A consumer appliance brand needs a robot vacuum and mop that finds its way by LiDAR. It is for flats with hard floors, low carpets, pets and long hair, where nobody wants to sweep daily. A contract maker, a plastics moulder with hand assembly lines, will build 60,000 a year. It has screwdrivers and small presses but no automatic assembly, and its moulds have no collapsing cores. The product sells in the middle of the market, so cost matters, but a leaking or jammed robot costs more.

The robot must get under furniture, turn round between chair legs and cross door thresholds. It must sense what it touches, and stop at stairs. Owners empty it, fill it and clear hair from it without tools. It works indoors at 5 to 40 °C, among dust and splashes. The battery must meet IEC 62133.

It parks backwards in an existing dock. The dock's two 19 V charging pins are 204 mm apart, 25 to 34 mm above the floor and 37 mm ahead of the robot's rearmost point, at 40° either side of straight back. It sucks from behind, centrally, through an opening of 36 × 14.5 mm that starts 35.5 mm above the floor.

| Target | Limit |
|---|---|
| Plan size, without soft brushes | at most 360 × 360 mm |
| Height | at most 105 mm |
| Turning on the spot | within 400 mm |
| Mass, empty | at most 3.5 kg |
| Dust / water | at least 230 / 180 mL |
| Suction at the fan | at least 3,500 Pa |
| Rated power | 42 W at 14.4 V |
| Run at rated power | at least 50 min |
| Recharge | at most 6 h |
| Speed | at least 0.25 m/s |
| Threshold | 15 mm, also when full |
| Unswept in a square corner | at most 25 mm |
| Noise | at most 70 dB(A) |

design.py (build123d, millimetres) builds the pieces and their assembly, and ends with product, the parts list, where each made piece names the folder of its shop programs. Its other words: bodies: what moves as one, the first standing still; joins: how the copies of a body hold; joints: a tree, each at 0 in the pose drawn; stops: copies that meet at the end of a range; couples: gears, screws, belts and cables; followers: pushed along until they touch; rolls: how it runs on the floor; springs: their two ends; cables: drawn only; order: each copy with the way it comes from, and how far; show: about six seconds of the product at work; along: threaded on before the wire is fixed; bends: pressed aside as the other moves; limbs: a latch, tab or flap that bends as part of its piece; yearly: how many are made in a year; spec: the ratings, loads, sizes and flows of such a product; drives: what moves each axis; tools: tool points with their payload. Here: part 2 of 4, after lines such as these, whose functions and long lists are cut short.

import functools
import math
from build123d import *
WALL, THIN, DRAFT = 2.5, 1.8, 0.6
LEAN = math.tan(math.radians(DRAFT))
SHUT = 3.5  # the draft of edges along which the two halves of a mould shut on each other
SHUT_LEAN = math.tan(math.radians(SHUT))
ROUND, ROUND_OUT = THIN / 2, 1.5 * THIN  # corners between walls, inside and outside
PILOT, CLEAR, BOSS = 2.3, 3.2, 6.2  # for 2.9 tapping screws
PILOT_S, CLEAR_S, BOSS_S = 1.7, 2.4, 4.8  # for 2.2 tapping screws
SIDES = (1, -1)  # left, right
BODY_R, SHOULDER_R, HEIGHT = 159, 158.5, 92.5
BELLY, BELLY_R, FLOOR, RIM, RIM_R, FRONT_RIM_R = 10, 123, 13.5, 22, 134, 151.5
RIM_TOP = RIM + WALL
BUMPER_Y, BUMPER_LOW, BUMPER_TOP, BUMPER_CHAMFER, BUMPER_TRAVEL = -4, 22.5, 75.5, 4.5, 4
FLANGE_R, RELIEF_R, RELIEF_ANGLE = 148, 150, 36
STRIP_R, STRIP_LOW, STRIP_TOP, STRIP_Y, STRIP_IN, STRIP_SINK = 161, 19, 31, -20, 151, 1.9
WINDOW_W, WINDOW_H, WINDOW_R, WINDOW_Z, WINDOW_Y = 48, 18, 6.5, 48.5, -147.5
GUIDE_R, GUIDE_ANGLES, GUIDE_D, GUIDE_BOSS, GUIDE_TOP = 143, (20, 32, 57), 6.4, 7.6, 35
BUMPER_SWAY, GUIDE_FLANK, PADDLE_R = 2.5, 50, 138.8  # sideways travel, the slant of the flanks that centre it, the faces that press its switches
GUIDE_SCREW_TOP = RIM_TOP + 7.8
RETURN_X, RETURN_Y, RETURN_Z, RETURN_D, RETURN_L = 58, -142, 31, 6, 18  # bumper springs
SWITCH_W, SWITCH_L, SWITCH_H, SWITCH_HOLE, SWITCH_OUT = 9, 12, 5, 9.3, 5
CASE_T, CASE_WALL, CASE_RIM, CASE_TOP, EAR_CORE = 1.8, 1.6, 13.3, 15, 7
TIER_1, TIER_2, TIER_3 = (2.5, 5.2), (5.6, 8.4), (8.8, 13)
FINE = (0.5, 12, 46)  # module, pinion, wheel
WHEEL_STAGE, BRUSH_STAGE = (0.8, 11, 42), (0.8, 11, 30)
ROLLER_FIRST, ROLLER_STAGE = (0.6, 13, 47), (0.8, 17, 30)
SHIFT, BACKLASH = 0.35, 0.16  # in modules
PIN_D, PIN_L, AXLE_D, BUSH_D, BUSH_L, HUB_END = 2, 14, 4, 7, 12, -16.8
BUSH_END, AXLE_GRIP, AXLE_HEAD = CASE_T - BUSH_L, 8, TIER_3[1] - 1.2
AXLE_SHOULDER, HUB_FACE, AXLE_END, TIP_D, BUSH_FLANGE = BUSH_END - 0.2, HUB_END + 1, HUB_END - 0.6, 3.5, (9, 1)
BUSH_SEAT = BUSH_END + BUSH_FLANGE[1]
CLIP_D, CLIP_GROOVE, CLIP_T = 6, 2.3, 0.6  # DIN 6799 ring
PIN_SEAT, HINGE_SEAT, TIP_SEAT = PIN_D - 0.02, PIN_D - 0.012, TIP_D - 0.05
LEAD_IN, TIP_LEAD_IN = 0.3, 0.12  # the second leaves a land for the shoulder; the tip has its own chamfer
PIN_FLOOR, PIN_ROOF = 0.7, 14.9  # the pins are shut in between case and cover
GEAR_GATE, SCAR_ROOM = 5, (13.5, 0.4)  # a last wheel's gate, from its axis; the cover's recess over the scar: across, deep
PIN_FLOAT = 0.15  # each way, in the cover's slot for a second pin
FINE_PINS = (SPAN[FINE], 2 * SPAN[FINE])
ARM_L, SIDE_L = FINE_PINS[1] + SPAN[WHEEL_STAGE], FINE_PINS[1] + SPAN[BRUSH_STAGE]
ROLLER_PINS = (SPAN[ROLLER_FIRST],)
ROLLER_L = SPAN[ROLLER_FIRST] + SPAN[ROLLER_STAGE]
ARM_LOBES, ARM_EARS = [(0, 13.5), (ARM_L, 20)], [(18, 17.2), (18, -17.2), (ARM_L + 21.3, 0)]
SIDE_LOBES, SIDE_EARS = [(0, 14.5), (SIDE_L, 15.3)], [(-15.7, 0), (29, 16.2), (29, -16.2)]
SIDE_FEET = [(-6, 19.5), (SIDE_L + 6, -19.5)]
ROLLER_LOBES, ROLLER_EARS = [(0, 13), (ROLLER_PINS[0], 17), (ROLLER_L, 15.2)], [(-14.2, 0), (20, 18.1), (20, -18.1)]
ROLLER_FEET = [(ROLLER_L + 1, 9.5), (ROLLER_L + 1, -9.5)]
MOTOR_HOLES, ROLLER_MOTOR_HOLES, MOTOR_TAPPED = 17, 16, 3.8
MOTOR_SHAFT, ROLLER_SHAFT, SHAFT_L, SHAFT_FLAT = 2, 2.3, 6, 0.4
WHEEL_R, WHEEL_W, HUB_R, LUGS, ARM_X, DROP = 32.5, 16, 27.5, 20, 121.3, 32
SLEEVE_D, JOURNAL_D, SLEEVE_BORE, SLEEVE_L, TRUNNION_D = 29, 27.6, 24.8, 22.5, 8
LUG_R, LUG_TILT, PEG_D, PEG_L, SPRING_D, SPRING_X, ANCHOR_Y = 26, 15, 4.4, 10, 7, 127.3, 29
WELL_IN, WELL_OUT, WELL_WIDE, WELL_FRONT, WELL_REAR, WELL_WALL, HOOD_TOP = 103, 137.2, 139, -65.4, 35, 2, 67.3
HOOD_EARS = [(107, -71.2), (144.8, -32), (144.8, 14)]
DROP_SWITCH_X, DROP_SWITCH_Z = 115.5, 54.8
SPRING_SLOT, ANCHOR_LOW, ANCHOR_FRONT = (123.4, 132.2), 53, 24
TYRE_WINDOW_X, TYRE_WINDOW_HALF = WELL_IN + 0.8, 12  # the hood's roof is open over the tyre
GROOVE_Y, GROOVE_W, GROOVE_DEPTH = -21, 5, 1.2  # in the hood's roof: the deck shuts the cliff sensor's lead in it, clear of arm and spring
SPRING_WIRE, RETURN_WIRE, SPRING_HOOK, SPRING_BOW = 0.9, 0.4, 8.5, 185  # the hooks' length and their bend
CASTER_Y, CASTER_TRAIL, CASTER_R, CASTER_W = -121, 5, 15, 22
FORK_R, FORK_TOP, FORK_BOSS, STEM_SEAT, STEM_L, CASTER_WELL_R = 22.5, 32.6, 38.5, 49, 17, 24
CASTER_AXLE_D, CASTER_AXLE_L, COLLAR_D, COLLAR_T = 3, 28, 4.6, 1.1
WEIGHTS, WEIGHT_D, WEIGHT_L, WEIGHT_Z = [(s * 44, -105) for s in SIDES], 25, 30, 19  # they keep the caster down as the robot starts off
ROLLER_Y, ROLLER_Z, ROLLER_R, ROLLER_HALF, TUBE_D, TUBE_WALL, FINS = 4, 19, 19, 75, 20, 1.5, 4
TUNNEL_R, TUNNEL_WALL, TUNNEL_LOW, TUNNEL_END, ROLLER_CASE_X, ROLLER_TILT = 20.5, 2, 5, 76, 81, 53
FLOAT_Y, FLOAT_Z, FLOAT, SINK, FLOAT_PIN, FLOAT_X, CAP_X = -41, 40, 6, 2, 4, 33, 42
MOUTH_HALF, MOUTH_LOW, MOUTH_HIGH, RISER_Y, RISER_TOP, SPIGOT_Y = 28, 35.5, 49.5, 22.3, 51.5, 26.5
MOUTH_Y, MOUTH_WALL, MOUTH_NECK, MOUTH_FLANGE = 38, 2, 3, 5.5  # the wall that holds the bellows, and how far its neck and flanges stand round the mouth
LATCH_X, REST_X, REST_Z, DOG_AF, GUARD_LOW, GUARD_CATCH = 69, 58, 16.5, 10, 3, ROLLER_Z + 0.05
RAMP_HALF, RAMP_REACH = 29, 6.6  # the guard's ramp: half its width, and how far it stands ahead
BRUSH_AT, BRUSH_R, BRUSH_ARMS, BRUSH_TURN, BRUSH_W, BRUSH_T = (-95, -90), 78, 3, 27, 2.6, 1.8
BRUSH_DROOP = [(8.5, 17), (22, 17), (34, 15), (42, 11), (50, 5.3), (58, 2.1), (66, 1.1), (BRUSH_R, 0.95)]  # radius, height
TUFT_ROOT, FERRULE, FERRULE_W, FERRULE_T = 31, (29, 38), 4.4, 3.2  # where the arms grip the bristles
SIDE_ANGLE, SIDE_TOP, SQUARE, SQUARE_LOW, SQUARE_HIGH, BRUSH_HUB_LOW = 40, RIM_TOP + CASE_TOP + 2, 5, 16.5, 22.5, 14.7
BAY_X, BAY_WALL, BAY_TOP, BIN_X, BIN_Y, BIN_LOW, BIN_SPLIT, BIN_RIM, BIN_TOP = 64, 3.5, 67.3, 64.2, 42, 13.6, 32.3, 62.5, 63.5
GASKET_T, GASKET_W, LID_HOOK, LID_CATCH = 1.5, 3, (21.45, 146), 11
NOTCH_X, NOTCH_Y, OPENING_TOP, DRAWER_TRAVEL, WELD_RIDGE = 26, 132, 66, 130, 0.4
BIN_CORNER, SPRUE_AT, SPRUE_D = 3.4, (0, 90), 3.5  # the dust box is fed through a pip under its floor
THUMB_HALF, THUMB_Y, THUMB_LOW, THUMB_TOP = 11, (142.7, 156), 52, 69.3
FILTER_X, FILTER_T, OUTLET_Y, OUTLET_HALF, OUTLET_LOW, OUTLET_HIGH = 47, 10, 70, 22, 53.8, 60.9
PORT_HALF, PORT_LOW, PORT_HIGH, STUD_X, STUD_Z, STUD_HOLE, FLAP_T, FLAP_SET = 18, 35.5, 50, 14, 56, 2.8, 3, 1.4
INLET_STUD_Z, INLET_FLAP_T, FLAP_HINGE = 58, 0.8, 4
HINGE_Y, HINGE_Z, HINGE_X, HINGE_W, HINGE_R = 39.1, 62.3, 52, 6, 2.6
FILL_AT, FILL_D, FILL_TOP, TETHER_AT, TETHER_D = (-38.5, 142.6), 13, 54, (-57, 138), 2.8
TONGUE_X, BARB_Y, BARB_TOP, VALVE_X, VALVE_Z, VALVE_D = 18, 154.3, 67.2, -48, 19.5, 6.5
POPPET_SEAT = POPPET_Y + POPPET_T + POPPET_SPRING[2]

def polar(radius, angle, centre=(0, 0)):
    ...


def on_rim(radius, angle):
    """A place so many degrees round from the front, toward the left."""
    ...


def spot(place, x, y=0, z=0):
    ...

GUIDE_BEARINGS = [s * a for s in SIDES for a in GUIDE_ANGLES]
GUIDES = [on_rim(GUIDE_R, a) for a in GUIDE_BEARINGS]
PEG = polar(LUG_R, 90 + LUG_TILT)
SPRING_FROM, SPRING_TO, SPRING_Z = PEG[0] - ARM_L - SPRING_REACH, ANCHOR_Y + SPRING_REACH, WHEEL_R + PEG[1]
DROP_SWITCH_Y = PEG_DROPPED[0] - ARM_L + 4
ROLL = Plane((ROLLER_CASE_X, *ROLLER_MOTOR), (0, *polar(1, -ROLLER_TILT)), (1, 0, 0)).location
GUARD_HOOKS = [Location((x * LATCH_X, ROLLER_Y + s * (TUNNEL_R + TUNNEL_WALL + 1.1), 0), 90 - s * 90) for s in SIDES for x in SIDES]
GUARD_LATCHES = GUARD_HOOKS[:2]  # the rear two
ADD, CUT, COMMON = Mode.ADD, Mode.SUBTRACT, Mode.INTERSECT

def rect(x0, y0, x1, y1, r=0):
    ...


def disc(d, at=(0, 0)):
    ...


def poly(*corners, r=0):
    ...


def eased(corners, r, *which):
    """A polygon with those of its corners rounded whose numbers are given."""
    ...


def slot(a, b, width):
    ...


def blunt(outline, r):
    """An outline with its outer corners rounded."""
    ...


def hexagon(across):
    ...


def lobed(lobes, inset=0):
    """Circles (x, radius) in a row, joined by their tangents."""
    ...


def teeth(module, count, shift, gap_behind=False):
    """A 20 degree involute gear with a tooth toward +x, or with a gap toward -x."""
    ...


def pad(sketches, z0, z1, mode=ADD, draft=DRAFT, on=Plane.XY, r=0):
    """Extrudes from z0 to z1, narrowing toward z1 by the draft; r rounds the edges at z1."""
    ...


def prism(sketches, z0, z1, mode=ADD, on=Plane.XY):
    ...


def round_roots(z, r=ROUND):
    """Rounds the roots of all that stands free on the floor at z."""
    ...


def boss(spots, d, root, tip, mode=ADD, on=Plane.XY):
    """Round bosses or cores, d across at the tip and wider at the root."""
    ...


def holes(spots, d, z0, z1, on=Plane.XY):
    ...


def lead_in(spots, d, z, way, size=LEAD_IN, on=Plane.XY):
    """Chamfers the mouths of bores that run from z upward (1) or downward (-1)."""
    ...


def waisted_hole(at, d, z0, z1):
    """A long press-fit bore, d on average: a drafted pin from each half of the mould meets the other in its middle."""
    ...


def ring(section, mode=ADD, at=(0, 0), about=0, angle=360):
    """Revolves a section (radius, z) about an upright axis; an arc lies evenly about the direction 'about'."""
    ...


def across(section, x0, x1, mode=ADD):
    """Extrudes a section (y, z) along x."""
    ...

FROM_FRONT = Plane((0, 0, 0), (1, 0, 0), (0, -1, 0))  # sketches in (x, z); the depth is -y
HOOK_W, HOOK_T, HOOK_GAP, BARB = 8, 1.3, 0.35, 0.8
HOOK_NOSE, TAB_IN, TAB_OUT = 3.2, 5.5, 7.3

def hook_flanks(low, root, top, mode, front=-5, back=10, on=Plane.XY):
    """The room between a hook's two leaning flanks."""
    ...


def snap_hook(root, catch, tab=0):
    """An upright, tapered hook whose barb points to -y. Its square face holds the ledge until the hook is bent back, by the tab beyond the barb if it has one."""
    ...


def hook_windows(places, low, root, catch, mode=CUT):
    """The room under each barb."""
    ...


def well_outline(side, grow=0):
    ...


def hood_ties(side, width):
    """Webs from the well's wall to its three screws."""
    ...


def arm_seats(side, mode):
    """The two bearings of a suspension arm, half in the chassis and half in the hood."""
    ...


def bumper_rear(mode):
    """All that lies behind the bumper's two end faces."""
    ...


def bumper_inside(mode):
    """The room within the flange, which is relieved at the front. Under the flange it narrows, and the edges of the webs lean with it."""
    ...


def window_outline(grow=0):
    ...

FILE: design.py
def make_bumper():
    shoulder, seat = BUMPER_TOP - BUMPER_CHAMFER, RIM_TOP + 0.3
    with BuildPart() as bumper:
        ring(eased([(BODY_R, BUMPER_LOW), (SHOULDER_R, shoulder), (SHOULDER_R - BUMPER_CHAMFER, BUMPER_TOP), (FLANGE_R - 1, BUMPER_TOP), (FLANGE_R - 1, BUMPER_TOP - WALL),
                    (SHOULDER_R - 5.5, BUMPER_TOP - WALL), (SHOULDER_R - WALL, shoulder - 1), (BODY_R - WALL, BUMPER_LOW)], WALL, 5, 6), about=-90, angle=200)
        bumper_rear(CUT)
        prism(window_outline(), 150, 165, CUT, FROM_FRONT)
        edge = [e for e in bumper.edges(Select.LAST) if math.hypot((e @ 0.5).X, (e @ 0.5).Y) > SHOULDER_R and abs((e @ 0.5).Z - WINDOW_Z) < WINDOW_H]
        chamfer(edge, 1.4)
        # webs and bosses that ride on the chassis, and pegs for the springs
        wall = WALL - SHOULDER_R - 0.02
        web = [(1.05, -GUIDE_R), (1.05, wall), (3, wall), (3, 1.4 - BODY_R)]
        pad(eased(web + [(-x, y) for x, y in web[::-1]], ROUND, 1, 6), BUMPER_TOP - 4, seat, on=[Rot(0, 0, a) for a in GUIDE_BEARINGS])
        prism(rect(-1.05, -BODY_R + 4, 1.05, -GUIDE_R), BUMPER_TOP - 4, BUMPER_TOP - 2, on=[Rot(0, 0, a) for a in GUIDE_BEARINGS])
        bumper_inside(CUT)
        with BuildPart():  # the two rear bosses have a flat where the leaning room ends
            boss(GUIDES, GUIDE_BOSS, GUIDE_TOP, seat)
            reach = FLANGE_R - LEAN * WALL - SHUT_LEAN * (BUMPER_TOP - WALL - GUIDE_TOP)
            for s in SIDES:
                ring([(reach - 0.15, seat), (BODY_R, seat), (BODY_R, GUIDE_TOP), (reach, GUIDE_TOP)], CUT, about=s * GUIDE_ANGLES[-1] - 90, angle=6)
        pad(rect(-5, -PADDLE_R - 1.8, 5, -PADDLE_R + 0.05), GUIDE_TOP, seat, on=[Rot(0, 0, s * GUIDE_ANGLES[1]) for s in SIDES])
        holes(GUIDES, PILOT_S, seat, GUIDE_SCREW_TOP)
        boss(GUIDES, 3.6, GUIDE_TOP, GUIDE_SCREW_TOP, CUT)
        pegs = [(s * RETURN_X, RETURN_Z) for s in SIDES]
        for x, z in pegs:
            with BuildPart():
                pad([rect(x - 1, z - 3.6, x + 1, z + 3.6), rect(x - 3.6, z - 1, x + 3.6, z + 1)], 149.5, -RETURN_Y, draft=1, on=FROM_FRONT)
                grip = RETURN_D / 2 - RETURN_WIRE - 0.11  # the spring's end coil sticks on this cross
                pad([rect(x - 0.8, z - grip, x + 0.8, z + grip), rect(x - grip, z - 0.8, x + grip, z + 0.8)], -RETURN_Y, -RETURN_Y - 2.5, draft=2, on=FROM_FRONT)
                bumper_lining(-1, COMMON)
    return bumper.part


def strip_relief(mode, grow=0):
    """A groove that rounds the corner under the bumper's edge"""
    ring(disc(1.4 + grow, (BODY_R - 0.65, BUMPER_LOW)), mode, about=-90, angle=164 + grow)


def make_bumper_strip():
    slide = RIM - 0.3
    with BuildPart() as band:
        ring(poly((BODY_R - 1, STRIP_LOW), (BODY_R + 0.4, STRIP_LOW), (STRIP_R, BUMPER_LOW - 1), (STRIP_R, BUMPER_LOW), (STRIP_R - 0.15, STRIP_TOP - 1.2), (BODY_R + 0.7, STRIP_TOP), (BODY_R + 0.15, STRIP_TOP),
                  (BODY_R + 0.05, BUMPER_LOW), (BODY_R - 1, BUMPER_LOW)), about=-90, angle=176)
        across(rect(-180, 0, STRIP_Y, STRIP_TOP + 0.5, 8.5), -170, 170, COMMON)
    with BuildPart() as strip:
        ring([(STRIP_IN, STRIP_LOW), (BODY_R - 0.8, STRIP_LOW), (BODY_R, STRIP_LOW + 1.5), (BODY_R, BUMPER_LOW), (BODY_R - 3, BUMPER_LOW), (BODY_R - 3.5, slide), (STRIP_IN, slide)], about=-90, angle=177)
        add(band.part)
        strip_relief(CUT)
        prism([slot(on_rim(GUIDE_R, a), on_rim(STRIP_IN, a), 9) for a in GUIDE_BEARINGS], STRIP_LOW, slide)
        boss(GUIDES, GUIDE_D - 0.06, slide, RIM_TOP + 0.3)
        boss(GUIDES, CLEAR_S, RIM_TOP + 0.3, STRIP_LOW, CUT)
        holes(GUIDES, 4.6, STRIP_LOW, STRIP_LOW + STRIP_SINK)  # the screws' heads lie clear of the side brush
    return strip.part


def bumper_lining(gap, mode):
    """A cone that lies this far inside the bumper's wall."""
    ring([(0, BUMPER_LOW), (BODY_R - WALL - gap, BUMPER_LOW), (SHOULDER_R - WALL - gap, BUMPER_TOP - BUMPER_CHAMFER - 1), (0, BUMPER_TOP - BUMPER_CHAMFER - 1)], mode)


def make_front_window():
    with BuildPart() as window:
        prism(window_outline(3.4), 148, 160, on=FROM_FRONT)
        bumper_lining(1.5, CUT)
        pad(window_outline(1.7), 160, -WINDOW_Y - 1.5, draft=1, on=FROM_FRONT, r=2.2)
        bumper_lining(0.03, COMMON)
        pad(window_outline(0.2), 160, -WINDOW_Y, CUT, 1, FROM_FRONT, 0.8)
        pad(rect(-17, WINDOW_Z - 6, 17, WINDOW_Z + 6, 3), -WINDOW_Y, -WINDOW_Y + 0.5, draft=10, on=FROM_FRONT)  # the receivers' lens
    return window.part


# ---- Gear trains ----
def gear_case(lobes, ears, pins, motor_holes, motor_boss):
    """The open box of a gear train: the motor bolts to its floor, and the pins stand in it; the cover carries their other ends."""
    pad(lobed(lobes, -LEAN * CASE_RIM), 0, CASE_RIM)
    boss(ears, BOSS_S + 0.3, 0, CASE_RIM)
    pad(lobed(lobes, CASE_WALL), CASE_RIM, CASE_T, CUT, r=CASE_WALL / 2)
    for x, tier in zip(pins, (TIER_1, TIER_2)):
        boss([(x, 0)], 4, CASE_T, tier[0] - 0.1)
        lead_in([(x, 0)], PIN_SEAT, tier[0] - 0.1, -1)
    holes([(x, 0) for x in pins], PIN_SEAT, PIN_FLOOR, CASE_RIM)
    holes([(0, 0)], motor_boss + 0.1, 0, CASE_T)
    holes([(0, s * motor_holes / 2) for s in SIDES], 2.7, 0, CASE_T)
    boss(ears, PILOT_S - 0.06, CASE_RIM, EAR_CORE, CUT)
    boss(ears, 2.4, 0, EAR_CORE, CUT)


def bush_seat(x):
    """The bush is pressed in from outside, up to its flange."""
    boss([(x, 0)], BUSH_D + 3.4, 0, BUSH_SEAT)
    waisted_hole((x, 0), BUSH_D - 0.06, BUSH_SEAT, CASE_T)
    lead_in([(x, 0)], BUSH_D, BUSH_SEAT, 1)

def gear_cover(lobes, ears, pins):
    """The lid of a gear train. The first pin and a lip inside the case's wall locate it; a second pin, which stands deep in the case, ends in a slot along the train."""
    prism([lobed(lobes)] + [disc(BOSS_S + 0.3, at) for at in ears], CASE_RIM, CASE_TOP)
    prism((lobed(lobes, CASE_WALL + 0.15) - lobed(lobes, CASE_WALL + 1.35)) & rect(-20, -20, pins[0] - 6, 20), CASE_RIM - 1.2, CASE_RIM)
    boss([(0, 0)], 2.6, CASE_RIM, SHAFT_L + 0.4)  # keeps the pinion on the motor's shaft
    if len(pins) > 1:
        boss([(pins[0], 0)], 4, CASE_RIM, TIER_2[1] + 0.3)
    prism([disc(4.6, (x, 0)) for x in pins], CASE_TOP, PIN_ROOF + 1)
    seat = PIN_D + 0.04
    holes([(pins[0], 0)], seat, TIER_2[1], PIN_ROOF)
    lead_in([(pins[0], 0)], seat, TIER_2[1] + 0.3 if len(pins) > 1 else CASE_RIM, 1)
    for x in pins[1:]:
        ends = (x - PIN_FLOAT, 0), (x + PIN_FLOAT, 0)
        prism(slot(*ends, seat), CASE_RIM, PIN_ROOF, CUT)
        pad(slot(*ends, seat + 2 * LEAD_IN), CASE_RIM, CASE_RIM + LEAD_IN + 0.1, CUT, 45)
    holes(ears, CLEAR_S, CASE_RIM, CASE_TOP)


def scar_room(x):
    """A recess in a cover, in which the scar of the last wheel's gate runs free."""
    pad(disc(SCAR_ROOM[0], (x, 0)), CASE_RIM, CASE_RIM + SCAR_ROOM[1], CUT, 30)


def flatted(d, grow=0):
    """The section of a motor's shaft where it carries the pinion."""
    return disc(d + 2 * grow) - rect(-d, -d, SHAFT_FLAT - d / 2 - grow, d)


def pinion(stage, shaft):
    with BuildPart() as gear:
        prism(teeth(stage[0], stage[1], SHIFT), TIER_1[0] - 0.3, TIER_1[1] + 0.2)
        prism(flatted(shaft - 0.02), 0, CASE_RIM, CUT)
        pad(flatted(shaft - 0.02, LEAD_IN), TIER_1[0] - 0.3, TIER_1[0] + 0.1, CUT, 45)
    return gear.part


def cluster(first, second, tier, top, shift=SHIFT):
    """A wheel of one stage with the pinion of the next."""
    with BuildPart() as gear:
        prism(teeth(first[0], first[2], -SHIFT, True), *tier)
        prism(teeth(second[0], second[1], shift), tier[1], top)
        if second[0] * second[1] > 12:
            ring([(2.4, top), (3.9, top), (3.8, tier[1] + 1), (2.5, tier[1] + 1)], CUT)
        holes([(0, 0)], PIN_D + 0.12, 0, CASE_RIM)
        lead_in([(0, 0)], PIN_D + 0.12, tier[0], 1)
    return gear.part


def output_gear(stage, shift, hub):
    """A last wheel with a thinned web, and a hub that takes the knurled axle."""
    rim = stage[0] * (stage[2] / 2 - 4.5)
    with BuildPart() as gear:
        prism(teeth(stage[0], stage[2], shift, True), *TIER_3)
        holes([(0, 0)], 2 * rim, TIER_3[0], TIER_3[0] + 1.8)
        boss([(0, 0)], hub, TIER_3[0] + 1.8, CASE_T + 0.1)
        holes([(0, 0)], AXLE_D - 0.09, 0, AXLE_GRIP)
        boss([(0, 0)], AXLE_D - 0.09, AXLE_HEAD, AXLE_GRIP, CUT)
        holes([(0, 0)], 6.2, AXLE_HEAD, CASE_RIM)
        lead_in([(0, 0)], AXLE_D, AXLE_HEAD, -1)
    return gear.part


def make_motor_pinion():
    return pinion(FINE, MOTOR_SHAFT)


def make_first_gear():
    return cluster(FINE, FINE, TIER_1, TIER_2[1] + 0.1)


def make_second_gear():
    return cluster(FINE, WHEEL_STAGE, TIER_2, TIER_3[1] + 0.1)


def make_wheel_gear():
    return output_gear(WHEEL_STAGE, -SHIFT, 8)


def make_roller_pinion():
    return pinion(ROLLER_FIRST, ROLLER_SHAFT)


def make_roller_idler():
    return cluster(ROLLER_FIRST, ROLLER_STAGE, TIER_1, TIER_3[1] + 0.1, 0)


def make_roller_gear():
    return output_gear(ROLLER_STAGE, 0, 7.2)


def pin_profile(d, length, shoulder=None):
    """Beyond a shoulder the pin steps down to its tip, whose knurl so passes through the bearing untouched."""
    r = d / 2
    tip = TIP_D / 2 if shoulder else r
    step = [(tip, -shoulder), (r, -shoulder)] if shoulder else []
    return [(0, -length), (tip - 0.3, -length), (tip, 0.5 - length), *step, (r, 0), (1.5 * r, 0), (1.5 * r, 0.45 * r), (1.35 * r, 0.6 * r), (0, 0.6 * r)]


def headed_pin(profile):
    """A pin with a flat head on z = 0; it is knurled where plastic is pressed on."""
    with BuildPart() as pin:
        ring(profile)
    return pin.part


AXLE_PROFILE = pin_profile(AXLE_D, AXLE_HEAD - AXLE_END, AXLE_HEAD - AXLE_SHOULDER)
CLIP_SEAT = (HUB_FACE - AXLE_HEAD - CLIP_T - 0.05, HUB_FACE - AXLE_HEAD)


def make_axle():
    with BuildPart() as axle:
        ring(AXLE_PROFILE)
        prism(disc(AXLE_D) - disc(CLIP_GROOVE), *CLIP_SEAT, CUT)
    return axle.part


# ---- Drive wheels ----
@functools.cache
def make_left_arm():
    shoulder = WELL_IN - ARM_X + 0.4
    with BuildPart() as arm:
        ring([(SLEEVE_BORE / 2 - 0.1, 0), (SLEEVE_D / 2 + 0.1, 0), (SLEEVE_D / 2 - 0.1, shoulder), (JOURNAL_D / 2, shoulder), (JOURNAL_D / 2 - 0.05, -SLEEVE_L), (SLEEVE_BORE / 2 + 0.15, -SLEEVE_L)])
        prism([disc(SLEEVE_D + 0.2), slot(polar(14, 90 + LUG_TILT), PEG, 8)], 0, CASE_T)
        gear_case(ARM_LOBES, ARM_EARS, FINE_PINS, MOTOR_HOLES, 6.4)
        bush_seat(ARM_L)
        feet = [e for e in arm.edges().filter_by(GeomType.CIRCLE).filter_by_position(Axis.Z, 0, 0) if e.is_closed and 5 < e.radius < SLEEVE_BORE / 2]
        fillet(feet, 0.7)  # inside the sleeve, where the motor's chamfer clears it, and round the bush's seat
        boss([PEG], PEG_D, CASE_T, PEG_L)  # the spring hooks on here
        boss([PEG], 3.8, 0, -8)  # presses the drop switch
        boss([PEG], PILOT_S - 0.06, PEG_L, PEG_L - 7, CUT)
    return arm.part


def make_right_arm():
    with BuildPart() as arm:
        add(mirror(make_left_arm(), Plane.XZ, mode=Mode.PRIVATE))
    return arm.part


def make_arm_cover():
    with BuildPart() as cover:
        gear_cover(ARM_LOBES, ARM_EARS, FINE_PINS)
        scar_room(ARM_L)
        prism(disc(TRUNNION_D + 3), CASE_TOP, CASE_TOP + 0.6)
        prism(disc(TRUNNION_D), CASE_TOP, CASE_TOP + 3)
        holes([(0, 0)], TRUNNION_D - 3.4, CASE_TOP + 0.1, CASE_TOP + 3)
    return cover.part


def make_wheel_hub():
    """It is pressed on the axle's knurl up to the shoulder; a ring in its dished face keeps it there."""
    web, face = HUB_FACE + 2, HUB_END + WHEEL_W
    with BuildPart() as hub:
        pad(disc(2 * HUB_R), face, HUB_END)
        pad(disc(2 * HUB_R - 5.4), face, web, CUT)
        pad(disc(2 * HUB_R - 6), HUB_END, HUB_FACE, CUT, 45)
        boss([(0, 0)], 8, web, AXLE_SHOULDER)
        pad(rect(3.5, -0.7, HUB_R - 1, 0.7), web, BUSH_END - 0.6, on=[Rot(0, 0, a) for a in range(0, 360, 60)])
        holes([(0, 0)], TIP_SEAT, HUB_END, 0)
        lead_in([(0, 0)], TIP_SEAT, AXLE_SHOULDER, -1, TIP_LEAD_IN)
    return hub.part


def make_tyre():
    face, middle = HUB_END + WHEEL_W, HUB_END + WHEEL_W / 2
    groove = poly((WHEEL_R - 1.8, -1.3), (WHEEL_R + 1, -2.1), (WHEEL_R + 1, 2.1), (WHEEL_R - 1.8, 1.3))
    with BuildPart() as tyre:
        ring([(HUB_R, face), (WHEEL_R - 1, face), (WHEEL_R - 0.1, face - 1), (WHEEL_R, middle), (WHEEL_R - 0.1, HUB_END + 1), (WHEEL_R - 1, HUB_END), (HUB_R - LEAN * WHEEL_W, HUB_END)])
        for end, phase in ((face + 1, 0.25), (HUB_END - 1, 0.75)):
            pad(groove, end, middle, CUT, 1, [Rot(0, 0, (k + phase) * 360 / LUGS) for k in range(LUGS)])
    return tyre.part


@functools.cache
def make_left_hood():
    roof, foot = HOOD_TOP - THIN, WHEEL_R + WALL
    with BuildPart() as hood:
        pad(well_outline(1, WELL_WALL), WHEEL_R, HOOD_TOP, r=ROUND_OUT)
        prism([disc(7, at) for at in HOOD_EARS] + hood_ties(1, 7), WHEEL_R, foot)
        pad(well_outline(1), WHEEL_R, roof, CUT, r=ROUND)
        with BuildPart():  # the spring's anchor stands in this cup
            pad(rect(SPRING_SLOT[0] - THIN, ANCHOR_FRONT - 1.5, SPRING_SLOT[1] + THIN, WELL_REAR + 0.5), roof + 0.5, ANCHOR_LOW - THIN)
            before_cup(CUT)
        half = GROOVE_W / 2 + THIN  # the roof steps down under the lead's groove
        pad([rect(x0, GROOVE_Y - half, x1, GROOVE_Y + half) for x0, x1 in ((WELL_IN - 0.5, SPRING_SLOT[0] - 0.1), (SPRING_SLOT[1] + 0.1, WELL_WIDE + 0.5))], roof, roof - GROOVE_DEPTH)
        spring_window(CUT)
        boss([(SPRING_X, ANCHOR_Y)], PEG_D, ANCHOR_LOW, SPRING_Z + 4)
        pad(rect(SPRING_X - 0.8, ANCHOR_Y, SPRING_X + 0.8, WELL_REAR), ANCHOR_LOW, SPRING_Z - 1.5)
        pad(rect(132.5, -1.2, WELL_WIDE + 0.5, 1.2), roof, WHEEL_R + ARM_LOBES[1][1])  # stop, wheel up
        with BuildPart():  # stop, wheel down; its sloping tail runs out under the groove
            pad(rect(ARM_X - 0.2, DROP_SWITCH_Y - 0.1, ARM_X + 2, GROOVE_Y + half), roof, SPRING_Z - 1.5)
            across([(DROP_SWITCH_Y + 10, SPRING_Z - 1.5), (GROOVE_Y + GROOVE_W / 2, roof - GROOVE_DEPTH), (0, roof - GROOVE_DEPTH), (0, SPRING_Z - 1.5)], WELL_IN, WELL_OUT, CUT)
        switch_screw = (DROP_SWITCH_X, DROP_SWITCH_Y + SWITCH_HOLE)
        boss([switch_screw], BOSS_S, roof, DROP_SWITCH_Z + SWITCH_H)
        pad(rect(DROP_SWITCH_X - 0.8, DROP_SWITCH_Y + 1, DROP_SWITCH_X + 0.8, switch_screw[1]), roof, DROP_SWITCH_Z + SWITCH_H)
        holes([switch_screw], PILOT_S, DROP_SWITCH_Z, roof)
        boss([(SPRING_X, ANCHOR_Y)], PILOT_S - 0.06, SPRING_Z + 4, ANCHOR_LOW + 1.5, CUT)
        holes(HOOD_EARS, CLEAR, WHEEL_R, foot)
        hood_lead_way(CUT)
        arm_seats(1, CUT)
    return hood.part


def spring_window(mode, side=1):
    """The opening in the roof through which the spring is hooked on; it is wider over the arm's peg and over the tyre."""
    x0, x1 = SPRING_SLOT
    pad(rect(side * (x0 - 0.1), ANCHOR_FRONT - 3, side * (x1 + 0.1), WELL_REAR - 0.5), HOOD_TOP + 1, ANCHOR_LOW, mode)
    pad([rect(side * x0, -45, side * x1, ANCHOR_FRONT - 1), rect(side * (x0 - 3.5), WELL_FRONT + 3, side * (x1 + 2.5), DROP_SWITCH_Y - 1.5, 2),
         rect(side * TYRE_WINDOW_X, -TYRE_WINDOW_HALF, side * (x1 - 1), TYRE_WINDOW_HALF, 2)], HOOD_TOP + 1, HOOD_TOP - THIN - 0.2, mode)


def before_cup(mode):
    """The room under the roof ahead of the cup's open, leaning front."""
    roof, low = HOOD_TOP - THIN, ANCHOR_LOW - THIN
    across([(ANCHOR_FRONT - 5, roof), (ANCHOR_FRONT - SHUT_LEAN * (roof - low), roof), (ANCHOR_FRONT, low), (ANCHOR_FRONT - 5, low)], -WELL_WIDE, WELL_WIDE, mode)


def hood_lead_way(mode, side=1):
    """A notch in the hood's top edge for the drop switch's lead, and a groove across its roof for the cliff sensor's."""
    pad(rect(side * (WELL_IN - 4), DROP_SWITCH_Y - 8, side * (WELL_IN + 2), DROP_SWITCH_Y + 10), HOOD_TOP + 1, DROP_SWITCH_Z - 1, mode, SHUT)
    pad(rect(side * (WELL_IN - 4), GROOVE_Y - GROOVE_W / 2, side * (WELL_WIDE + 4), GROOVE_Y + GROOVE_W / 2), HOOD_TOP + 1, HOOD_TOP - GROOVE_DEPTH, mode, SHUT)


def make_right_hood():
    with BuildPart() as hood:
        add(mirror(make_left_hood(), Plane.YZ, mode=Mode.PRIVATE))
    return hood.part


def coil(outer, wire, length):
    with BuildPart() as spring:
        prism(disc(outer) - disc(outer - 2 * wire), 0, length)
    return spring.part


def make_wheel_spring():
    """Its hooks stand crosswise, as the arm's peg and the anchor do, and are open wide enough to pass them."""
    length, r = SPRING_TO - SPRING_FROM, (SPRING_D - SPRING_WIRE) / 2
    with BuildPart() as spring:
        with BuildLine(Plane.XZ):
            bow = CenterArc((0, SPRING_D / 2), r, 0, -SPRING_BOW)
            Line(bow @ 1, bow @ 1 + (bow % 1) * (SPRING_HOOK - SPRING_D / 2))
        with BuildSketch(Plane.XY.offset(SPRING_D / 2)):
            add(disc(SPRING_WIRE, (r, 0)))
        hook = sweep()
        add(Plane((0, 0, length), (0, 1, 0), (0, 0, -1)) * hook)
        add(Pos(0, 0, SPRING_HOOK) * coil(SPRING_D, SPRING_WIRE, length - 2 * SPRING_HOOK))
    return spring.part


def make_bumper_spring():
    return coil(RETURN_D, RETURN_WIRE, RETURN_L)


# ---- Caster ----
def axle_clip():
    """The seat in each cheek (y, z). It is open below, and a slit frees the jaw that snaps under the axle, so that the ball pulls out for cleaning."""
    r = CASTER_AXLE_D / 2 + 0.02
    throat = [(-r, 0), (-r, -3), (-2.6, -5.5), (2.8, -5.5), (r - 0.5, -1.7), (r - 0.5, 0)]
    slit = [(0.4, 0.9), (1.2, 0), (2, 1.2), (4.2, 9), (2.8, 9)]
    with BuildSketch() as clip:
        with Locations((-CASTER_TRAIL, CASTER_R)):
            add([disc(2 * r + 0.02), poly(*throat), poly(*slit)])
    return clip.sketch


def make_caster_fork():
    under, cheek = FORK_TOP - THIN, CASTER_W / 2 + 0.4
    with BuildPart() as cheeks:
        pad([rect(s * cheek, -CASTER_TRAIL - 9, s * (cheek + 2.6), 9 - CASTER_TRAIL) for s in SIDES], under, CASTER_R - 5)
        across(poly((-CASTER_TRAIL - 8.5, under), (8.5 - CASTER_TRAIL, under), (4.3 - CASTER_TRAIL, CASTER_R + 1), (-4.3 - CASTER_TRAIL, CASTER_R + 1)) + disc(8.9, (-CASTER_TRAIL, CASTER_R)), -20, 20, COMMON)
    with BuildPart() as fork:
        pad(disc(2 * FORK_R), RIM - 2, FORK_TOP, r=ROUND_OUT)
        pad(disc(2 * FORK_R - 3.2), RIM - 2, under, CUT, 1, r=ROUND)
        add(cheeks.part)
        boss([(0, 0)], 8.4, FORK_TOP, FORK_BOSS)
        holes([(0, 0)], TIP_SEAT, under, FORK_BOSS)
        lead_in([(0, 0)], TIP_SEAT, FORK_BOSS, -1, TIP_LEAD_IN)
        for s in SIDES:
            across(axle_clip(), s * (cheek - 1), s * FORK_R, CUT)
    return fork.part


def make_caster_half():
    """Two of these are welded into a hollow ball with flat sides."""
    half = CASTER_W / 2
    with BuildPart() as ball:
        ring((disc(2 * CASTER_R) & rect(1.6, 0, CASTER_R + 1, half)) - (disc(2 * CASTER_R - 4.4) & poly((3.3, 0), (CASTER_R, 0), (CASTER_R, half - 2), (3.5, half - 2))))
        lip = CASTER_R - 2.35  # a tongue round half of the seam enters the other half
        ring([(lip - 1, -1.2), (lip, -1.2), (lip, 0), (lip + 0.6, 0), (lip + 0.6, 4), (lip - 1.15, 6.5)], about=180, angle=170)
        holes([(0, 0)], COLLAR_D + 0.8, half - 1, half)
    return ball.part


def caster_axle_profile():
    """The collar lies between the ball and one cheek, and keeps the axle in."""
    r, end, collar = CASTER_AXLE_D / 2, CASTER_AXLE_L / 2, CASTER_W / 2 - 0.9
    return [(0, -end), (r - 0.3, -end), (r, 0.5 - end), (r, collar), (COLLAR_D / 2, collar), (COLLAR_D / 2, collar + COLLAR_T), (r, collar + COLLAR_T), (r, end - 0.5), (r - 0.3, end), (0, end)]


def make_caster_axle():
    return headed_pin(caster_axle_profile())


def make_front_weight():
    with BuildPart() as weight:
        prism(disc(WEIGHT_D), 0, WEIGHT_L)
    return weight.part


STEM_PROFILE = pin_profile(AXLE_D, STEM_L, STEM_SEAT + 0.2 - FORK_BOSS)


def make_caster_stem():
    return headed_pin(STEM_PROFILE)


# ---- Main roller ----
def tunnel_section(grow, low=TUNNEL_LOW, flare=0.15):
    r = TUNNEL_R + grow
    return (disc(2 * r, (ROLLER_Y, ROLLER_Z)) & rect(-50, ROLLER_Z, 50, 60)) + poly((ROLLER_Y - r, ROLLER_Z), (ROLLER_Y + r, ROLLER_Z), (ROLLER_Y + r + flare, low), (ROLLER_Y - r - flare, low))


def mouth_outline(grow=0):
    return rect(-MOUTH_HALF - grow, MOUTH_LOW - grow, MOUTH_HALF + grow, MOUTH_HIGH + grow, 2 + grow)


def mouth_throat(mode):
    """The passage that rises from the tunnel to the mouth."""
    with BuildPart() as throat:
        pad(rect(-MOUTH_HALF - 0.5, ROLLER_Y, MOUTH_HALF + 0.5, RISER_Y - 1.7), ROLLER_Z + 1, MOUTH_HIGH)
        across([(ROLLER_Y - 1, 38), (RISER_Y - 2.3, MOUTH_HIGH), (RISER_Y - 2.3, 60), (ROLLER_Y - 1, 60)], -40, 40, CUT)
    add(throat.part, mode=mode)


def mouth_bore(mode):
    pad(mouth_outline(), -SPIGOT_Y, 2.6 - RISER_Y, mode, 1, FROM_FRONT)


def make_roller_housing():
    front = ROLLER_Y - TUNNEL_R - TUNNEL_WALL
    feet = [spot(ROLL, *foot)[1:] for foot in ROLLER_FEET]
    with BuildPart() as duct:  # the riser, and the spigot for the bellows
        pad(rect(-MOUTH_HALF - 2.6, ROLLER_Y - 3, MOUTH_HALF + 2.6, RISER_Y + 1), ROLLER_Z + 1, RISER_TOP)
        across([(ROLLER_Y - 4, 38.35), (RISER_Y - 2.6, RISER_TOP), (RISER_Y - 2.6, 60), (ROLLER_Y - 4, 60)], -40, 40, CUT)
        prism(rect(-40, RISER_Y, 40, 50), ROLLER_Z, 60, CUT)
        pad(mouth_outline(THIN), -RISER_Y, -SPIGOT_Y, draft=1, on=FROM_FRONT)
    with BuildPart() as room:
        across(tunnel_section(0, TUNNEL_LOW - 1, 0.17), -ROLLER_CASE_X - 1, TUNNEL_END + 1)
        pad(rect(-100, -40, TUNNEL_END + 0.2, 50), TUNNEL_LOW - 1, 45, COMMON)
        fillet(room.faces().sort_by(Axis.X)[-1].edges().sort_by(Axis.Z)[1:], ROUND)
    with BuildPart() as housing:
        across(tunnel_section(TUNNEL_WALL, flare=-0.15), -ROLLER_CASE_X, TUNNEL_END + TUNNEL_WALL)
        add(duct.part)
        # the tongue that the housing hangs by, its trunnions, rests and the guard's ledges
        across([(front + 1, ROLLER_Z - 2.7), (front + 1, ROLLER_Z + 0.7), (FLOAT_Y + 0.8, FLOAT_Z + 0.9), (FLOAT_Y - 0.9, FLOAT_Z - 0.9)], 2 - FLOAT_X, FLOAT_X - 2)
        fillet(housing.edges(Select.LAST).filter_by(Axis.X).filter_by_position(Axis.Y, front - 0.5, front + 0.5), ROUND)
        across(disc(FLOAT_PIN, (FLOAT_Y, FLOAT_Z)), 3.3 - CAP_X, CAP_X - 3.3)
        prism([rect(s * REST_X - 5, ROLLER_Y - 32, s * REST_X + 5, front + 1, 1) for s in SIDES], REST_Z, ROLLER_Z)
        prism(rect(-HOOK_W / 2 - 1, -2, HOOK_W / 2 + 1, -HOOK_GAP), ROLLER_Z - 2, ROLLER_Z, on=GUARD_HOOKS)
        boss(feet, BOSS_S, TUNNEL_END + 1, ROLLER_CASE_X, on=Plane.YZ)
        boss([(ROLLER_Y, ROLLER_Z)], BUSH_D + 7.5, TUNNEL_END + 1, ROLLER_CASE_X, on=Plane.YZ)
        add(room.part, mode=CUT)
        mouth_throat(CUT)
        mouth_bore(CUT)
        holes([(ROLLER_Y, ROLLER_Z)], BUSH_D + 3.9, TUNNEL_END - 1, ROLLER_CASE_X, Plane.YZ)
        holes(feet, PILOT_S, TUNNEL_END - 1, ROLLER_CASE_X, Plane.YZ)
    return housing.part


def make_roller_case():
    with BuildPart() as case:
        gear_case(ROLLER_LOBES, ROLLER_EARS, ROLLER_PINS, ROLLER_MOTOR_HOLES, 10)
        bush_seat(ROLLER_L)
        holes(ROLLER_FEET, CLEAR_S, 0, CASE_T)
    return case.part


def make_roller_cover():
    with BuildPart() as cover:
        gear_cover(ROLLER_LOBES, ROLLER_EARS, ROLLER_PINS)
        scar_room(ROLLER_L)
    return cover.part


def make_drive_dog():
    with BuildPart() as dog:
        pad(hexagon(DOG_AF), HUB_END, AXLE_SHOULDER, draft=1)
        chamfer(dog.edges().group_by(Axis.Z)[0], 0.6)
        holes([(0, 0)], TIP_SEAT, HUB_END, 0)
        lead_in([(0, 0)], TIP_SEAT, AXLE_SHOULDER, -1, TIP_LEAD_IN)
    return dog.part


CAP_FLANGE, PLUG_L = 1.6, 13
GUARD_SLOT_X, GUARD_SLOT_Y = 71, 15.5
TUBE_HALF, FIN_HALF = ROLLER_HALF - CAP_FLANGE, GUARD_SLOT_X - 1.5


def make_roller_tube():
    with BuildPart() as tube:
        prism(disc(TUBE_D) - disc(TUBE_D - 2 * TUBE_WALL), -TUBE_HALF, TUBE_HALF)
    return tube.part


def make_roller_sleeve():
    """A rubber sleeve whose fins meet in a V, so that hair walks to the middle."""
    with BuildPart() as fin:
        prism(poly((-4, 0), (3, FIN_HALF), (4.4, FIN_HALF), (-2.6, 0), (4.4, -FIN_HALF), (3, -FIN_HALF)), 8, ROLLER_R, on=Plane.YZ)
    with BuildPart() as sleeve:
        prism(disc(TUBE_D + 4), -TUBE_HALF, TUBE_HALF)
        with PolarLocations(0, FINS):
            add(fin.part)
        prism(disc(2 * ROLLER_R - 0.2), -TUBE_HALF, TUBE_HALF, COMMON)
        holes([(0, 0)], TUBE_D, -TUBE_HALF, TUBE_HALF)
    return sleeve.part


def roller_cap():
    """The flange and plug of an end cap; z = 0 is the tube's end."""
    r = TUBE_D / 2 - TUBE_WALL - 0.05
    ring([(0, CAP_FLANGE), (13.5, CAP_FLANGE), (13.5, 0), (r, 0), (r, -3), (r - 0.15, 0.5 - PLUG_L), (r - 0.6, -PLUG_L), (0, -PLUG_L)])


def make_drive_cap():
    socket = ROLLER_CASE_X + BUSH_END - TUBE_HALF - 0.4
    with BuildPart() as cap:
        roller_cap()
        boss([(0, 0)], 13, CAP_FLANGE, socket, CUT)
        pad(hexagon(DOG_AF + 0.5), socket, -PLUG_L, CUT)
    return cap.part


def make_idle_cap():
    with BuildPart() as cap:
        roller_cap()
        pad(disc(13.3), -PLUG_L, 0, CUT, r=ROUND)
        ring([(0, CAP_FLANGE), (2.8, CAP_FLANGE), (2.8, CAP_FLANGE + 1), (2.02, CAP_FLANGE + 1), (2.02, CAP_FLANGE + 4.6), (1.7, CAP_FLANGE + 5), (0, CAP_FLANGE + 5)])  # seat of a 684 bearing
        holes([(0, 0)], 1.6, 0, CAP_FLANGE + 3)
    return cap.part


def make_bearing_block():
    """Closes the tunnel's idle end and comes out with the roller."""
    face = -ROLLER_HALF - 1
    with BuildPart() as block:
        pad(tunnel_section(-0.15, flare=0), -ROLLER_CASE_X, face, on=Plane.YZ)
        pad(tunnel_section(-0.15 - THIN, TUNNEL_LOW + THIN, 0), -ROLLER_CASE_X, face - THIN, CUT, on=Plane.YZ)
        boss([(ROLLER_Y, ROLLER_Z)], 12.6, face - 1, -ROLLER_CASE_X, on=Plane.YZ)
        boss([(ROLLER_Y, ROLLER_Z)], 8.88, face, face - 4, CUT, Plane.YZ)
        lead_in([(ROLLER_Y, ROLLER_Z)], 8.96, face, -1, on=Plane.YZ)
        holes([(ROLLER_Y, ROLLER_Z)], 7, -ROLLER_CASE_X, face, Plane.YZ)
    return block.part


def latch_gap(mode):
    """The room between each rear hook and its tab."""
    pad(rect(-HOOK_W / 2 - 1, HOOK_T - 0.05, HOOK_W / 2 + 1, TAB_IN), GUARD_LOW - 1, GUARD_CATCH + HOOK_NOSE - 1.5, mode, on=GUARD_LATCHES)


def make_roller_guard():
    """Four square hooks hold it. A tab hangs from the top of each rear one: squeezed toward the roller, it tips that hook off its ledge."""
    half, top = TUNNEL_R + TUNNEL_WALL + 2.8, GUARD_CATCH + HOOK_NOSE
    with BuildPart() as tab:
        across([(0.6, TUNNEL_LOW), (0.6, top), (TAB_OUT - 0.3, top), (TAB_OUT, GUARD_LOW + 1), (TAB_OUT, GUARD_LOW), (3, GUARD_LOW), (3, TUNNEL_LOW)], -HOOK_W, HOOK_W)
        hook_flanks(GUARD_LOW, TUNNEL_LOW, top, COMMON)
    front = ROLLER_Y - half
    with BuildPart() as ramp:  # a square sill pushes guard and roller up by it
        across([(front + 0.1, GUARD_LOW + 1.1), (front + 2, TUNNEL_LOW - 0.25), (front - 5.25, TUNNEL_LOW + 7), (front - RAMP_REACH + 0.1, TUNNEL_LOW + 7), (front - RAMP_REACH, GUARD_LOW + 1.2 + RAMP_REACH)], -RAMP_HALF - 1, RAMP_HALF + 1)
        pad(rect(-RAMP_HALF, front - 9, RAMP_HALF, front + 4), GUARD_LOW, FLOOR, COMMON, SHUT)
    with BuildPart() as guard:
        prism(rect(-ROLLER_CASE_X - 2.2, ROLLER_Y - half, ROLLER_CASE_X - 0.8, ROLLER_Y + half, 2), GUARD_LOW, TUNNEL_LOW)
        chamfer(guard.edges().group_by(Axis.Z)[0], 1)
        add(ramp.part)
        prism(rect(-GUARD_SLOT_X, ROLLER_Y - GUARD_SLOT_Y, GUARD_SLOT_X, ROLLER_Y + GUARD_SLOT_Y), GUARD_LOW, TUNNEL_LOW, CUT)
        fences = [rect(x, ROLLER_Y - 18, x + 1.9, ROLLER_Y + 18) for x in (-ROLLER_CASE_X - 2, TUNNEL_END + TUNNEL_WALL + 0.1)]  # they keep the bearing block in
        pad(fences + [rect(TUNNEL_END - 2, ROLLER_Y + s * 15, TUNNEL_END - 0.05, ROLLER_Y + s * 20) for s in SIDES], TUNNEL_LOW, TUNNEL_LOW + 2.5)
        hook_windows(GUARD_HOOKS, GUARD_LOW - 1, TUNNEL_LOW, GUARD_CATCH)
        add([place * snap_hook(TUNNEL_LOW, GUARD_CATCH) for place in GUARD_HOOKS])
        add([place * tab.part for place in GUARD_LATCHES])
        latch_gap(CUT)
    return guard.part


LIP_T, LIP_H = 1, 4.6


def make_scraper_lip():
    with BuildPart() as lip:
        prism(rect(0.5 - GUARD_SLOT_X, 0, GUARD_SLOT_X - 0.5, LIP_H, 0.5), 0, LIP_T)
    return lip.part


def make_pivot_cap():
    reach = FLOAT_X - CAP_X - 1.3
    with BuildPart() as cap:
        prism(rect(reach, -4.5, 4, 4.5, 1.5), 0, 2)
        holes([(0, 0)], CLEAR, 0, 2)
    return cap.part


def round_mouth(section, mode=ADD):
    """Sweeps a section (y, distance from the mouth's edge) round the mouth."""
    face = Plane((0, 0, MOUTH_HIGH), (0, 1, 0), (1, 0, 0)) * poly(*section)
    path = FROM_FRONT * mouth_outline().wire()
    add(Solid.sweep(face.face(), path), mode=mode)


BELLOWS_CUFF, BELLOWS_FOLD, BELLOWS_T, BELLOWS_LIP = RISER_Y + 0.2, 2.5, 0.55, BIN_Y + 1.3
FOLDS = [(SPIGOT_Y + 0.1 + k * BELLOWS_FOLD, out) for k, out in enumerate((THIN - 0.1, 4.7, 0.8, 4.7))]
BELLOWS_INSIDE = [(BELLOWS_CUFF, THIN - 0.02), *FOLDS, (MOUTH_Y - 1.2, 0), (MOUTH_Y + MOUTH_WALL + 1, 0), (BELLOWS_LIP, 2.4)]


def make_mouth_seal():
    """A bellows. Its cuff is stretched over the roller housing's spigot, its neck lies in the chassis' wall, and its thin lip presses on the dust box over all the play of the drawer's latch."""
    front, rear = MOUTH_Y, MOUTH_Y + MOUTH_WALL
    (y0, cuff), (y1, crest), (y2, valley), (y3, _) = FOLDS
    wall = 1.6 * BELLOWS_T  # across the slanting folds
    outside = [(BELLOWS_CUFF, cuff + 1.2), (y0 + 0.2, cuff + 1.2), (y1 - 0.4, crest + BELLOWS_T), (y1 + 0.4, crest + BELLOWS_T), (y2, valley + wall), (y3 - 0.4, crest + BELLOWS_T), (y3 + 0.4, crest + BELLOWS_T),
               (front - 2.1, MOUTH_NECK - 0.4), (front - 1.2, MOUTH_NECK - 0.4), (front - 1.2, MOUTH_FLANGE), (front, MOUTH_FLANGE), (front, MOUTH_NECK), (rear, MOUTH_NECK), (rear, MOUTH_FLANGE),
               (rear + 1, MOUTH_FLANGE), (rear + 1, 1), (BELLOWS_LIP - 0.4, 3), (BELLOWS_LIP, 3)]
    with BuildPart() as bellows:
        round_mouth(BELLOWS_INSIDE + outside[::-1])
    return bellows.part


# ---- Side brush ----
def make_side_case():
    with BuildPart() as case:
        prism([slot((x, math.copysign(12, y)), (x, y), 7) for x, y in SIDE_FEET], 0, CASE_T)
        gear_case(SIDE_LOBES, SIDE_EARS, FINE_PINS, MOTOR_HOLES, 6.4)
        boss([(SIDE_L, 0)], 4.6, CASE_T, TIER_3[0] - 0.1)
        holes([(SIDE_L, 0)], PIN_SEAT, PIN_FLOOR, CASE_RIM)
        lead_in([(SIDE_L, 0)], PIN_SEAT, TIER_3[0] - 0.1, -1)
        holes(SIDE_FEET, CLEAR, 0, CASE_T)
    return case.part


def make_side_cover():
    with BuildPart() as cover:
        gear_cover(SIDE_LOBES, SIDE_EARS, FINE_PINS)
        boss([(SIDE_L, 0)], 12, CASE_TOP, SIDE_TOP - SQUARE_HIGH - 0.4)
        boss([(SIDE_L, 0)], 8.1, CASE_RIM, SIDE_TOP - SQUARE_HIGH, CUT)
    return cover.part


def make_brush_gear():
    shoulder = SIDE_TOP - SQUARE_HIGH
    with BuildPart() as gear:
        prism(teeth(BRUSH_STAGE[0], BRUSH_STAGE[2], -SHIFT, True), TIER_3[0], TIER_3[1] - 0.3)
        pad(disc(11), TIER_3[1] - 0.3, CASE_RIM - 0.1)
        pad(disc(8), CASE_RIM - 0.1, shoulder)
        pad(rect(-SQUARE / 2, -SQUARE / 2, SQUARE / 2, SQUARE / 2, 0.6), shoulder, SIDE_TOP - SQUARE_LOW)
        holes([(0, 0)], PIN_D + 0.12, 0, PIN_ROOF)
        lead_in([(0, 0)], PIN_D + 0.12, TIER_3[0], 1)
        boss([(0, 0)], PILOT_S - 0.06, SIDE_TOP - SQUARE_LOW, PIN_ROOF + 1.6, CUT)  # cored against sinks
    return gear.part

def drooping(outline, thickness):
    """A piece of an arm: its outline from above, on the line that the arms droop along."""
    with BuildPart() as arm:
        with BuildSketch(Plane.XZ):
            with BuildLine():
                upper, lower = (Spline(*[(r, z + s * thickness / 2) for r, z in BRUSH_DROOP]) for s in SIDES)
                Line(upper @ 0, lower @ 0)
                Line(upper @ 1, lower @ 1)
            make_face()
        extrude(amount=4, both=True)
        prism(outline, -1, RIM, COMMON)
    return arm.part


@functools.cache
def make_bristle_tuft():
    return drooping(rect(TUFT_ROOT, -BRUSH_W / 2, BRUSH_R + 1, BRUSH_W / 2), BRUSH_T)


def make_side_brush():
    """The hub and its three arms, which are moulded round the roots of the tufts."""
    socket = SQUARE / 2 - 0.05  # tight on the shaft: the hub is pushed on and pulled off by hand
    with BuildPart() as arms:
        add(drooping(poly((0, -BRUSH_W), (FERRULE[0] + 1, -1.8), (FERRULE[0] + 1, 1.8), (0, BRUSH_W)), BRUSH_T))
        add(drooping(rect(FERRULE[0], -FERRULE_W / 2, FERRULE[1], FERRULE_W / 2), FERRULE_T))
        add(make_bristle_tuft(), mode=CUT)
    with BuildPart() as brush:
        ring([(0, BRUSH_HUB_LOW), (8, BRUSH_HUB_LOW), (10, 16), (9.9, 19.5), (8, 19.5), (7.9, 17), (4.9, 17), (4.8, SQUARE_HIGH), (0, SQUARE_HIGH)])
        with PolarLocations(0, BRUSH_ARMS):
            add(arms.part)
        pad(rect(-socket, -socket, socket, socket, 0.6), SQUARE_HIGH, SQUARE_LOW, CUT, on=Rot(0, 0, SIDE_ANGLE - BRUSH_TURN))
        holes([(0, 0)], CLEAR_S, BRUSH_HUB_LOW, SQUARE_LOW)  # lets the air out as the hub is pushed on
    return brush.part


# ---- Drawer ----
@functools.cache
def bin_outline(inset=0, notch=True):
    outline = rect(inset - BIN_X, BIN_Y + inset, BIN_X - inset, 170) & disc(2 * (BODY_R - 0.2 - inset))
    if notch:
        outline -= rect(-NOTCH_X - inset, NOTCH_Y - inset, NOTCH_X + inset, 180, ROUND + inset)
    return blunt(outline, max(BIN_CORNER - inset, 0.4))


def dust_outline(inset=0):
    """The dust chamber leaves out the right rear corner, where the tank is filled."""
    return bin_outline(inset) - rect(-70, NOTCH_Y - inset, 0, 170)


def corner_outline(side, inset):
    """The room behind the dust chamber on one side of the notch."""
    return blunt(rect(side * (NOTCH_X + inset), NOTCH_Y, side * (BIN_X - inset), 170) & disc(2 * (BODY_R - 0.2 - inset)), BIN_CORNER - inset)


BOX_LEAN = LEAN * (BIN_RIM - BIN_SPLIT)
BOX_FLOOR, TANK_FLOOR, TANK_RIM = BIN_SPLIT + THIN, BIN_LOW + THIN, BIN_SPLIT - WELD_RIDGE
FILTER_Y = (BIN_Y + THIN + 0.4, NOTCH_Y - THIN - 0.4)


def make_water_tank():
    """The ridge on its rim is drawn as moulded: ultrasonic welding melts it into the dust box, and the seam closes."""
    with BuildPart() as ridge:
        pad(bin_outline(BOX_LEAN + 0.6), TANK_RIM, BIN_SPLIT, draft=30)
        pad(bin_outline(BOX_LEAN + 0.98), BIN_SPLIT, TANK_RIM, CUT, 30)
    with BuildPart() as tank:
        pad(bin_outline(BOX_LEAN), TANK_RIM, BIN_LOW, r=ROUND_OUT)
        pad(bin_outline(BOX_LEAN + THIN), TANK_RIM, TANK_FLOOR, CUT, r=ROUND)
        add(ridge.part)
        pad([slot((x, 63), (x, 111), 1.7) for x in (-22, 22)], BIN_LOW + 1, BIN_SPLIT - 4)  # baffles
        round_roots(TANK_FLOOR)
        with BuildPart():  # cradle and seat of the valve's spring
            pad(rect(VALVE_X - 4.6, POPPET_SEAT - 3, VALVE_X + 4.6, POPPET_SEAT + 1), BIN_LOW + 1, VALVE_Z)
            pad(rect(VALVE_X - 4.4, POPPET_SEAT - 0.2, VALVE_X + 4.4, POPPET_SEAT + THIN), BIN_LOW + 1, VALVE_Z + 4.4)
        holes([(VALVE_X, VALVE_Z)], VALVE_D, -POPPET_SEAT, -BIN_Y + 1, FROM_FRONT)
        boss([(VALVE_X, VALVE_Z)], 3.6, -POPPET_SEAT, 2 - POPPET_SEAT, on=FROM_FRONT)
    return tank.part


def hinge_lugs(x0, x1, neck):
    for s in SIDES:
        across(disc(2 * HINGE_R, (HINGE_Y, HINGE_Z)) + neck, s * x0, s * x1)


def filler_neck(mode):
    """The tank's room rises under the filling tray."""
    pad(corner_outline(-1, BOX_LEAN + THIN), BIN_SPLIT, FILL_TOP - THIN, mode, r=ROUND)


def studs(z):
    return [disc(STUD_HOLE, (s * STUD_X, z)) for s in SIDES]


def make_dust_box():
    front, rear = FILTER_Y
    hook_x, hook_y = LID_HOOK
    with BuildPart() as box:
        pad(bin_outline(), BIN_RIM, BIN_SPLIT)
        tongue = bin_outline(BOX_LEAN + THIN + 0.05) - bin_outline(BOX_LEAN + THIN + 1.25) - rect(-70, NOTCH_Y - 0.5, -NOTCH_X, 170)
        prism(tongue, TANK_RIM - 1.2, BIN_SPLIT)  # it locates the welded seam
        boss([SPRUE_AT], SPRUE_D, BIN_SPLIT, TANK_RIM - 1.2)
        hinge_lugs(HINGE_X, HINGE_X + HINGE_W, rect(HINGE_Y, HINGE_Z - HINGE_R, BIN_Y + 1, HINGE_Z))
        for s in SIDES:  # a loop for each of the lid's hooks; its rear bar runs down as a grip for the fingers
            loop = rect(s * (hook_x - HOOK_GAP - 1.7), hook_y - 6.6, s * (NOTCH_X + 1), hook_y + 7.6) - rect(s * (hook_x - HOOK_GAP + 0.1), hook_y - 4.8, s * (NOTCH_X + 2), hook_y + 5.8)
            pad(loop, BIN_RIM, BIN_TOP - LID_CATCH)
            pad(rect(s * (PORT_HALF + 3), hook_y + 5.8, s * (NOTCH_X + 1), hook_y + 7.6), BIN_RIM, BIN_SPLIT + 1)
        # the dirty side, the filter's slot and the clean side; what stays between them guides the filter
        y0, y1, corner = BIN_Y + THIN, NOTCH_Y - THIN, BIN_CORNER - THIN
        rooms = [rect(THIN - BIN_X, y0, FILTER_X - 1.7, y1, corner), rect(FILTER_X + FILTER_T + 1.7, y0, BIN_X - THIN, y1, corner), corner_outline(1, THIN)]
        pad(rooms, BIN_RIM, BOX_FLOOR, CUT, r=ROUND)
        pad(rect(FILTER_X - 0.4, y0, FILTER_X + FILTER_T + 0.4, y1, ROUND), BIN_RIM, BOX_FLOOR, CUT, r=ROUND / 2)
        pad(rect(FILTER_X - 5, front + 3.2, FILTER_X + FILTER_T + 3.5, rear - 3.2), BIN_RIM, BOX_FLOOR, CUT)
        # the filling tray, outside the lid and its gasket
        pad(corner_outline(-1, THIN), BIN_RIM, FILL_TOP, CUT, r=ROUND)
        filler_neck(CUT)
        holes([FILL_AT], FILL_D, FILL_TOP - THIN, FILL_TOP)
        boss([TETHER_AT], TETHER_D, FILL_TOP, FILL_TOP + 5)
        prism([mouth_outline(), *studs(INLET_STUD_Z)], -BIN_Y - 2.6, -BIN_Y + 1, CUT, FROM_FRONT)
        across(rect(OUTLET_Y - OUTLET_HALF, OUTLET_LOW, OUTLET_Y + OUTLET_HALF, OUTLET_HIGH, 2), BIN_X - 2.6, BIN_X + 1, CUT)
        prism([rect(-PORT_HALF, PORT_LOW, PORT_HALF, PORT_HIGH, 2), *studs(STUD_Z)], -NOTCH_Y - 1, 2.6 - NOTCH_Y, CUT, FROM_FRONT)
        holes([(HINGE_Y, HINGE_Z)], HINGE_SEAT, -BIN_X, BIN_X, Plane.YZ)
    return box.part


def thumb_scoop(mode):
    """A cup for the thumb, open to the rear over a low lip."""
    front, rear = THUMB_Y
    pad(rect(-THUMB_HALF, front, THUMB_HALF, rear, 1.4), BIN_TOP + THIN, THUMB_LOW, mode, 1, r=ROUND)
    pad(rect(-THUMB_HALF, rear - 4, THUMB_HALF, 165), BIN_TOP + THIN, THUMB_LOW + 1.3, mode, 1)


def scoop_back(mode):
    """All that lies ahead of the scoop's leaning rear face."""
    pad(rect(-TONGUE_X, NOTCH_Y, TONGUE_X, THUMB_Y[1] + 2), BIN_TOP, THUMB_LOW - 2, mode, SHUT)
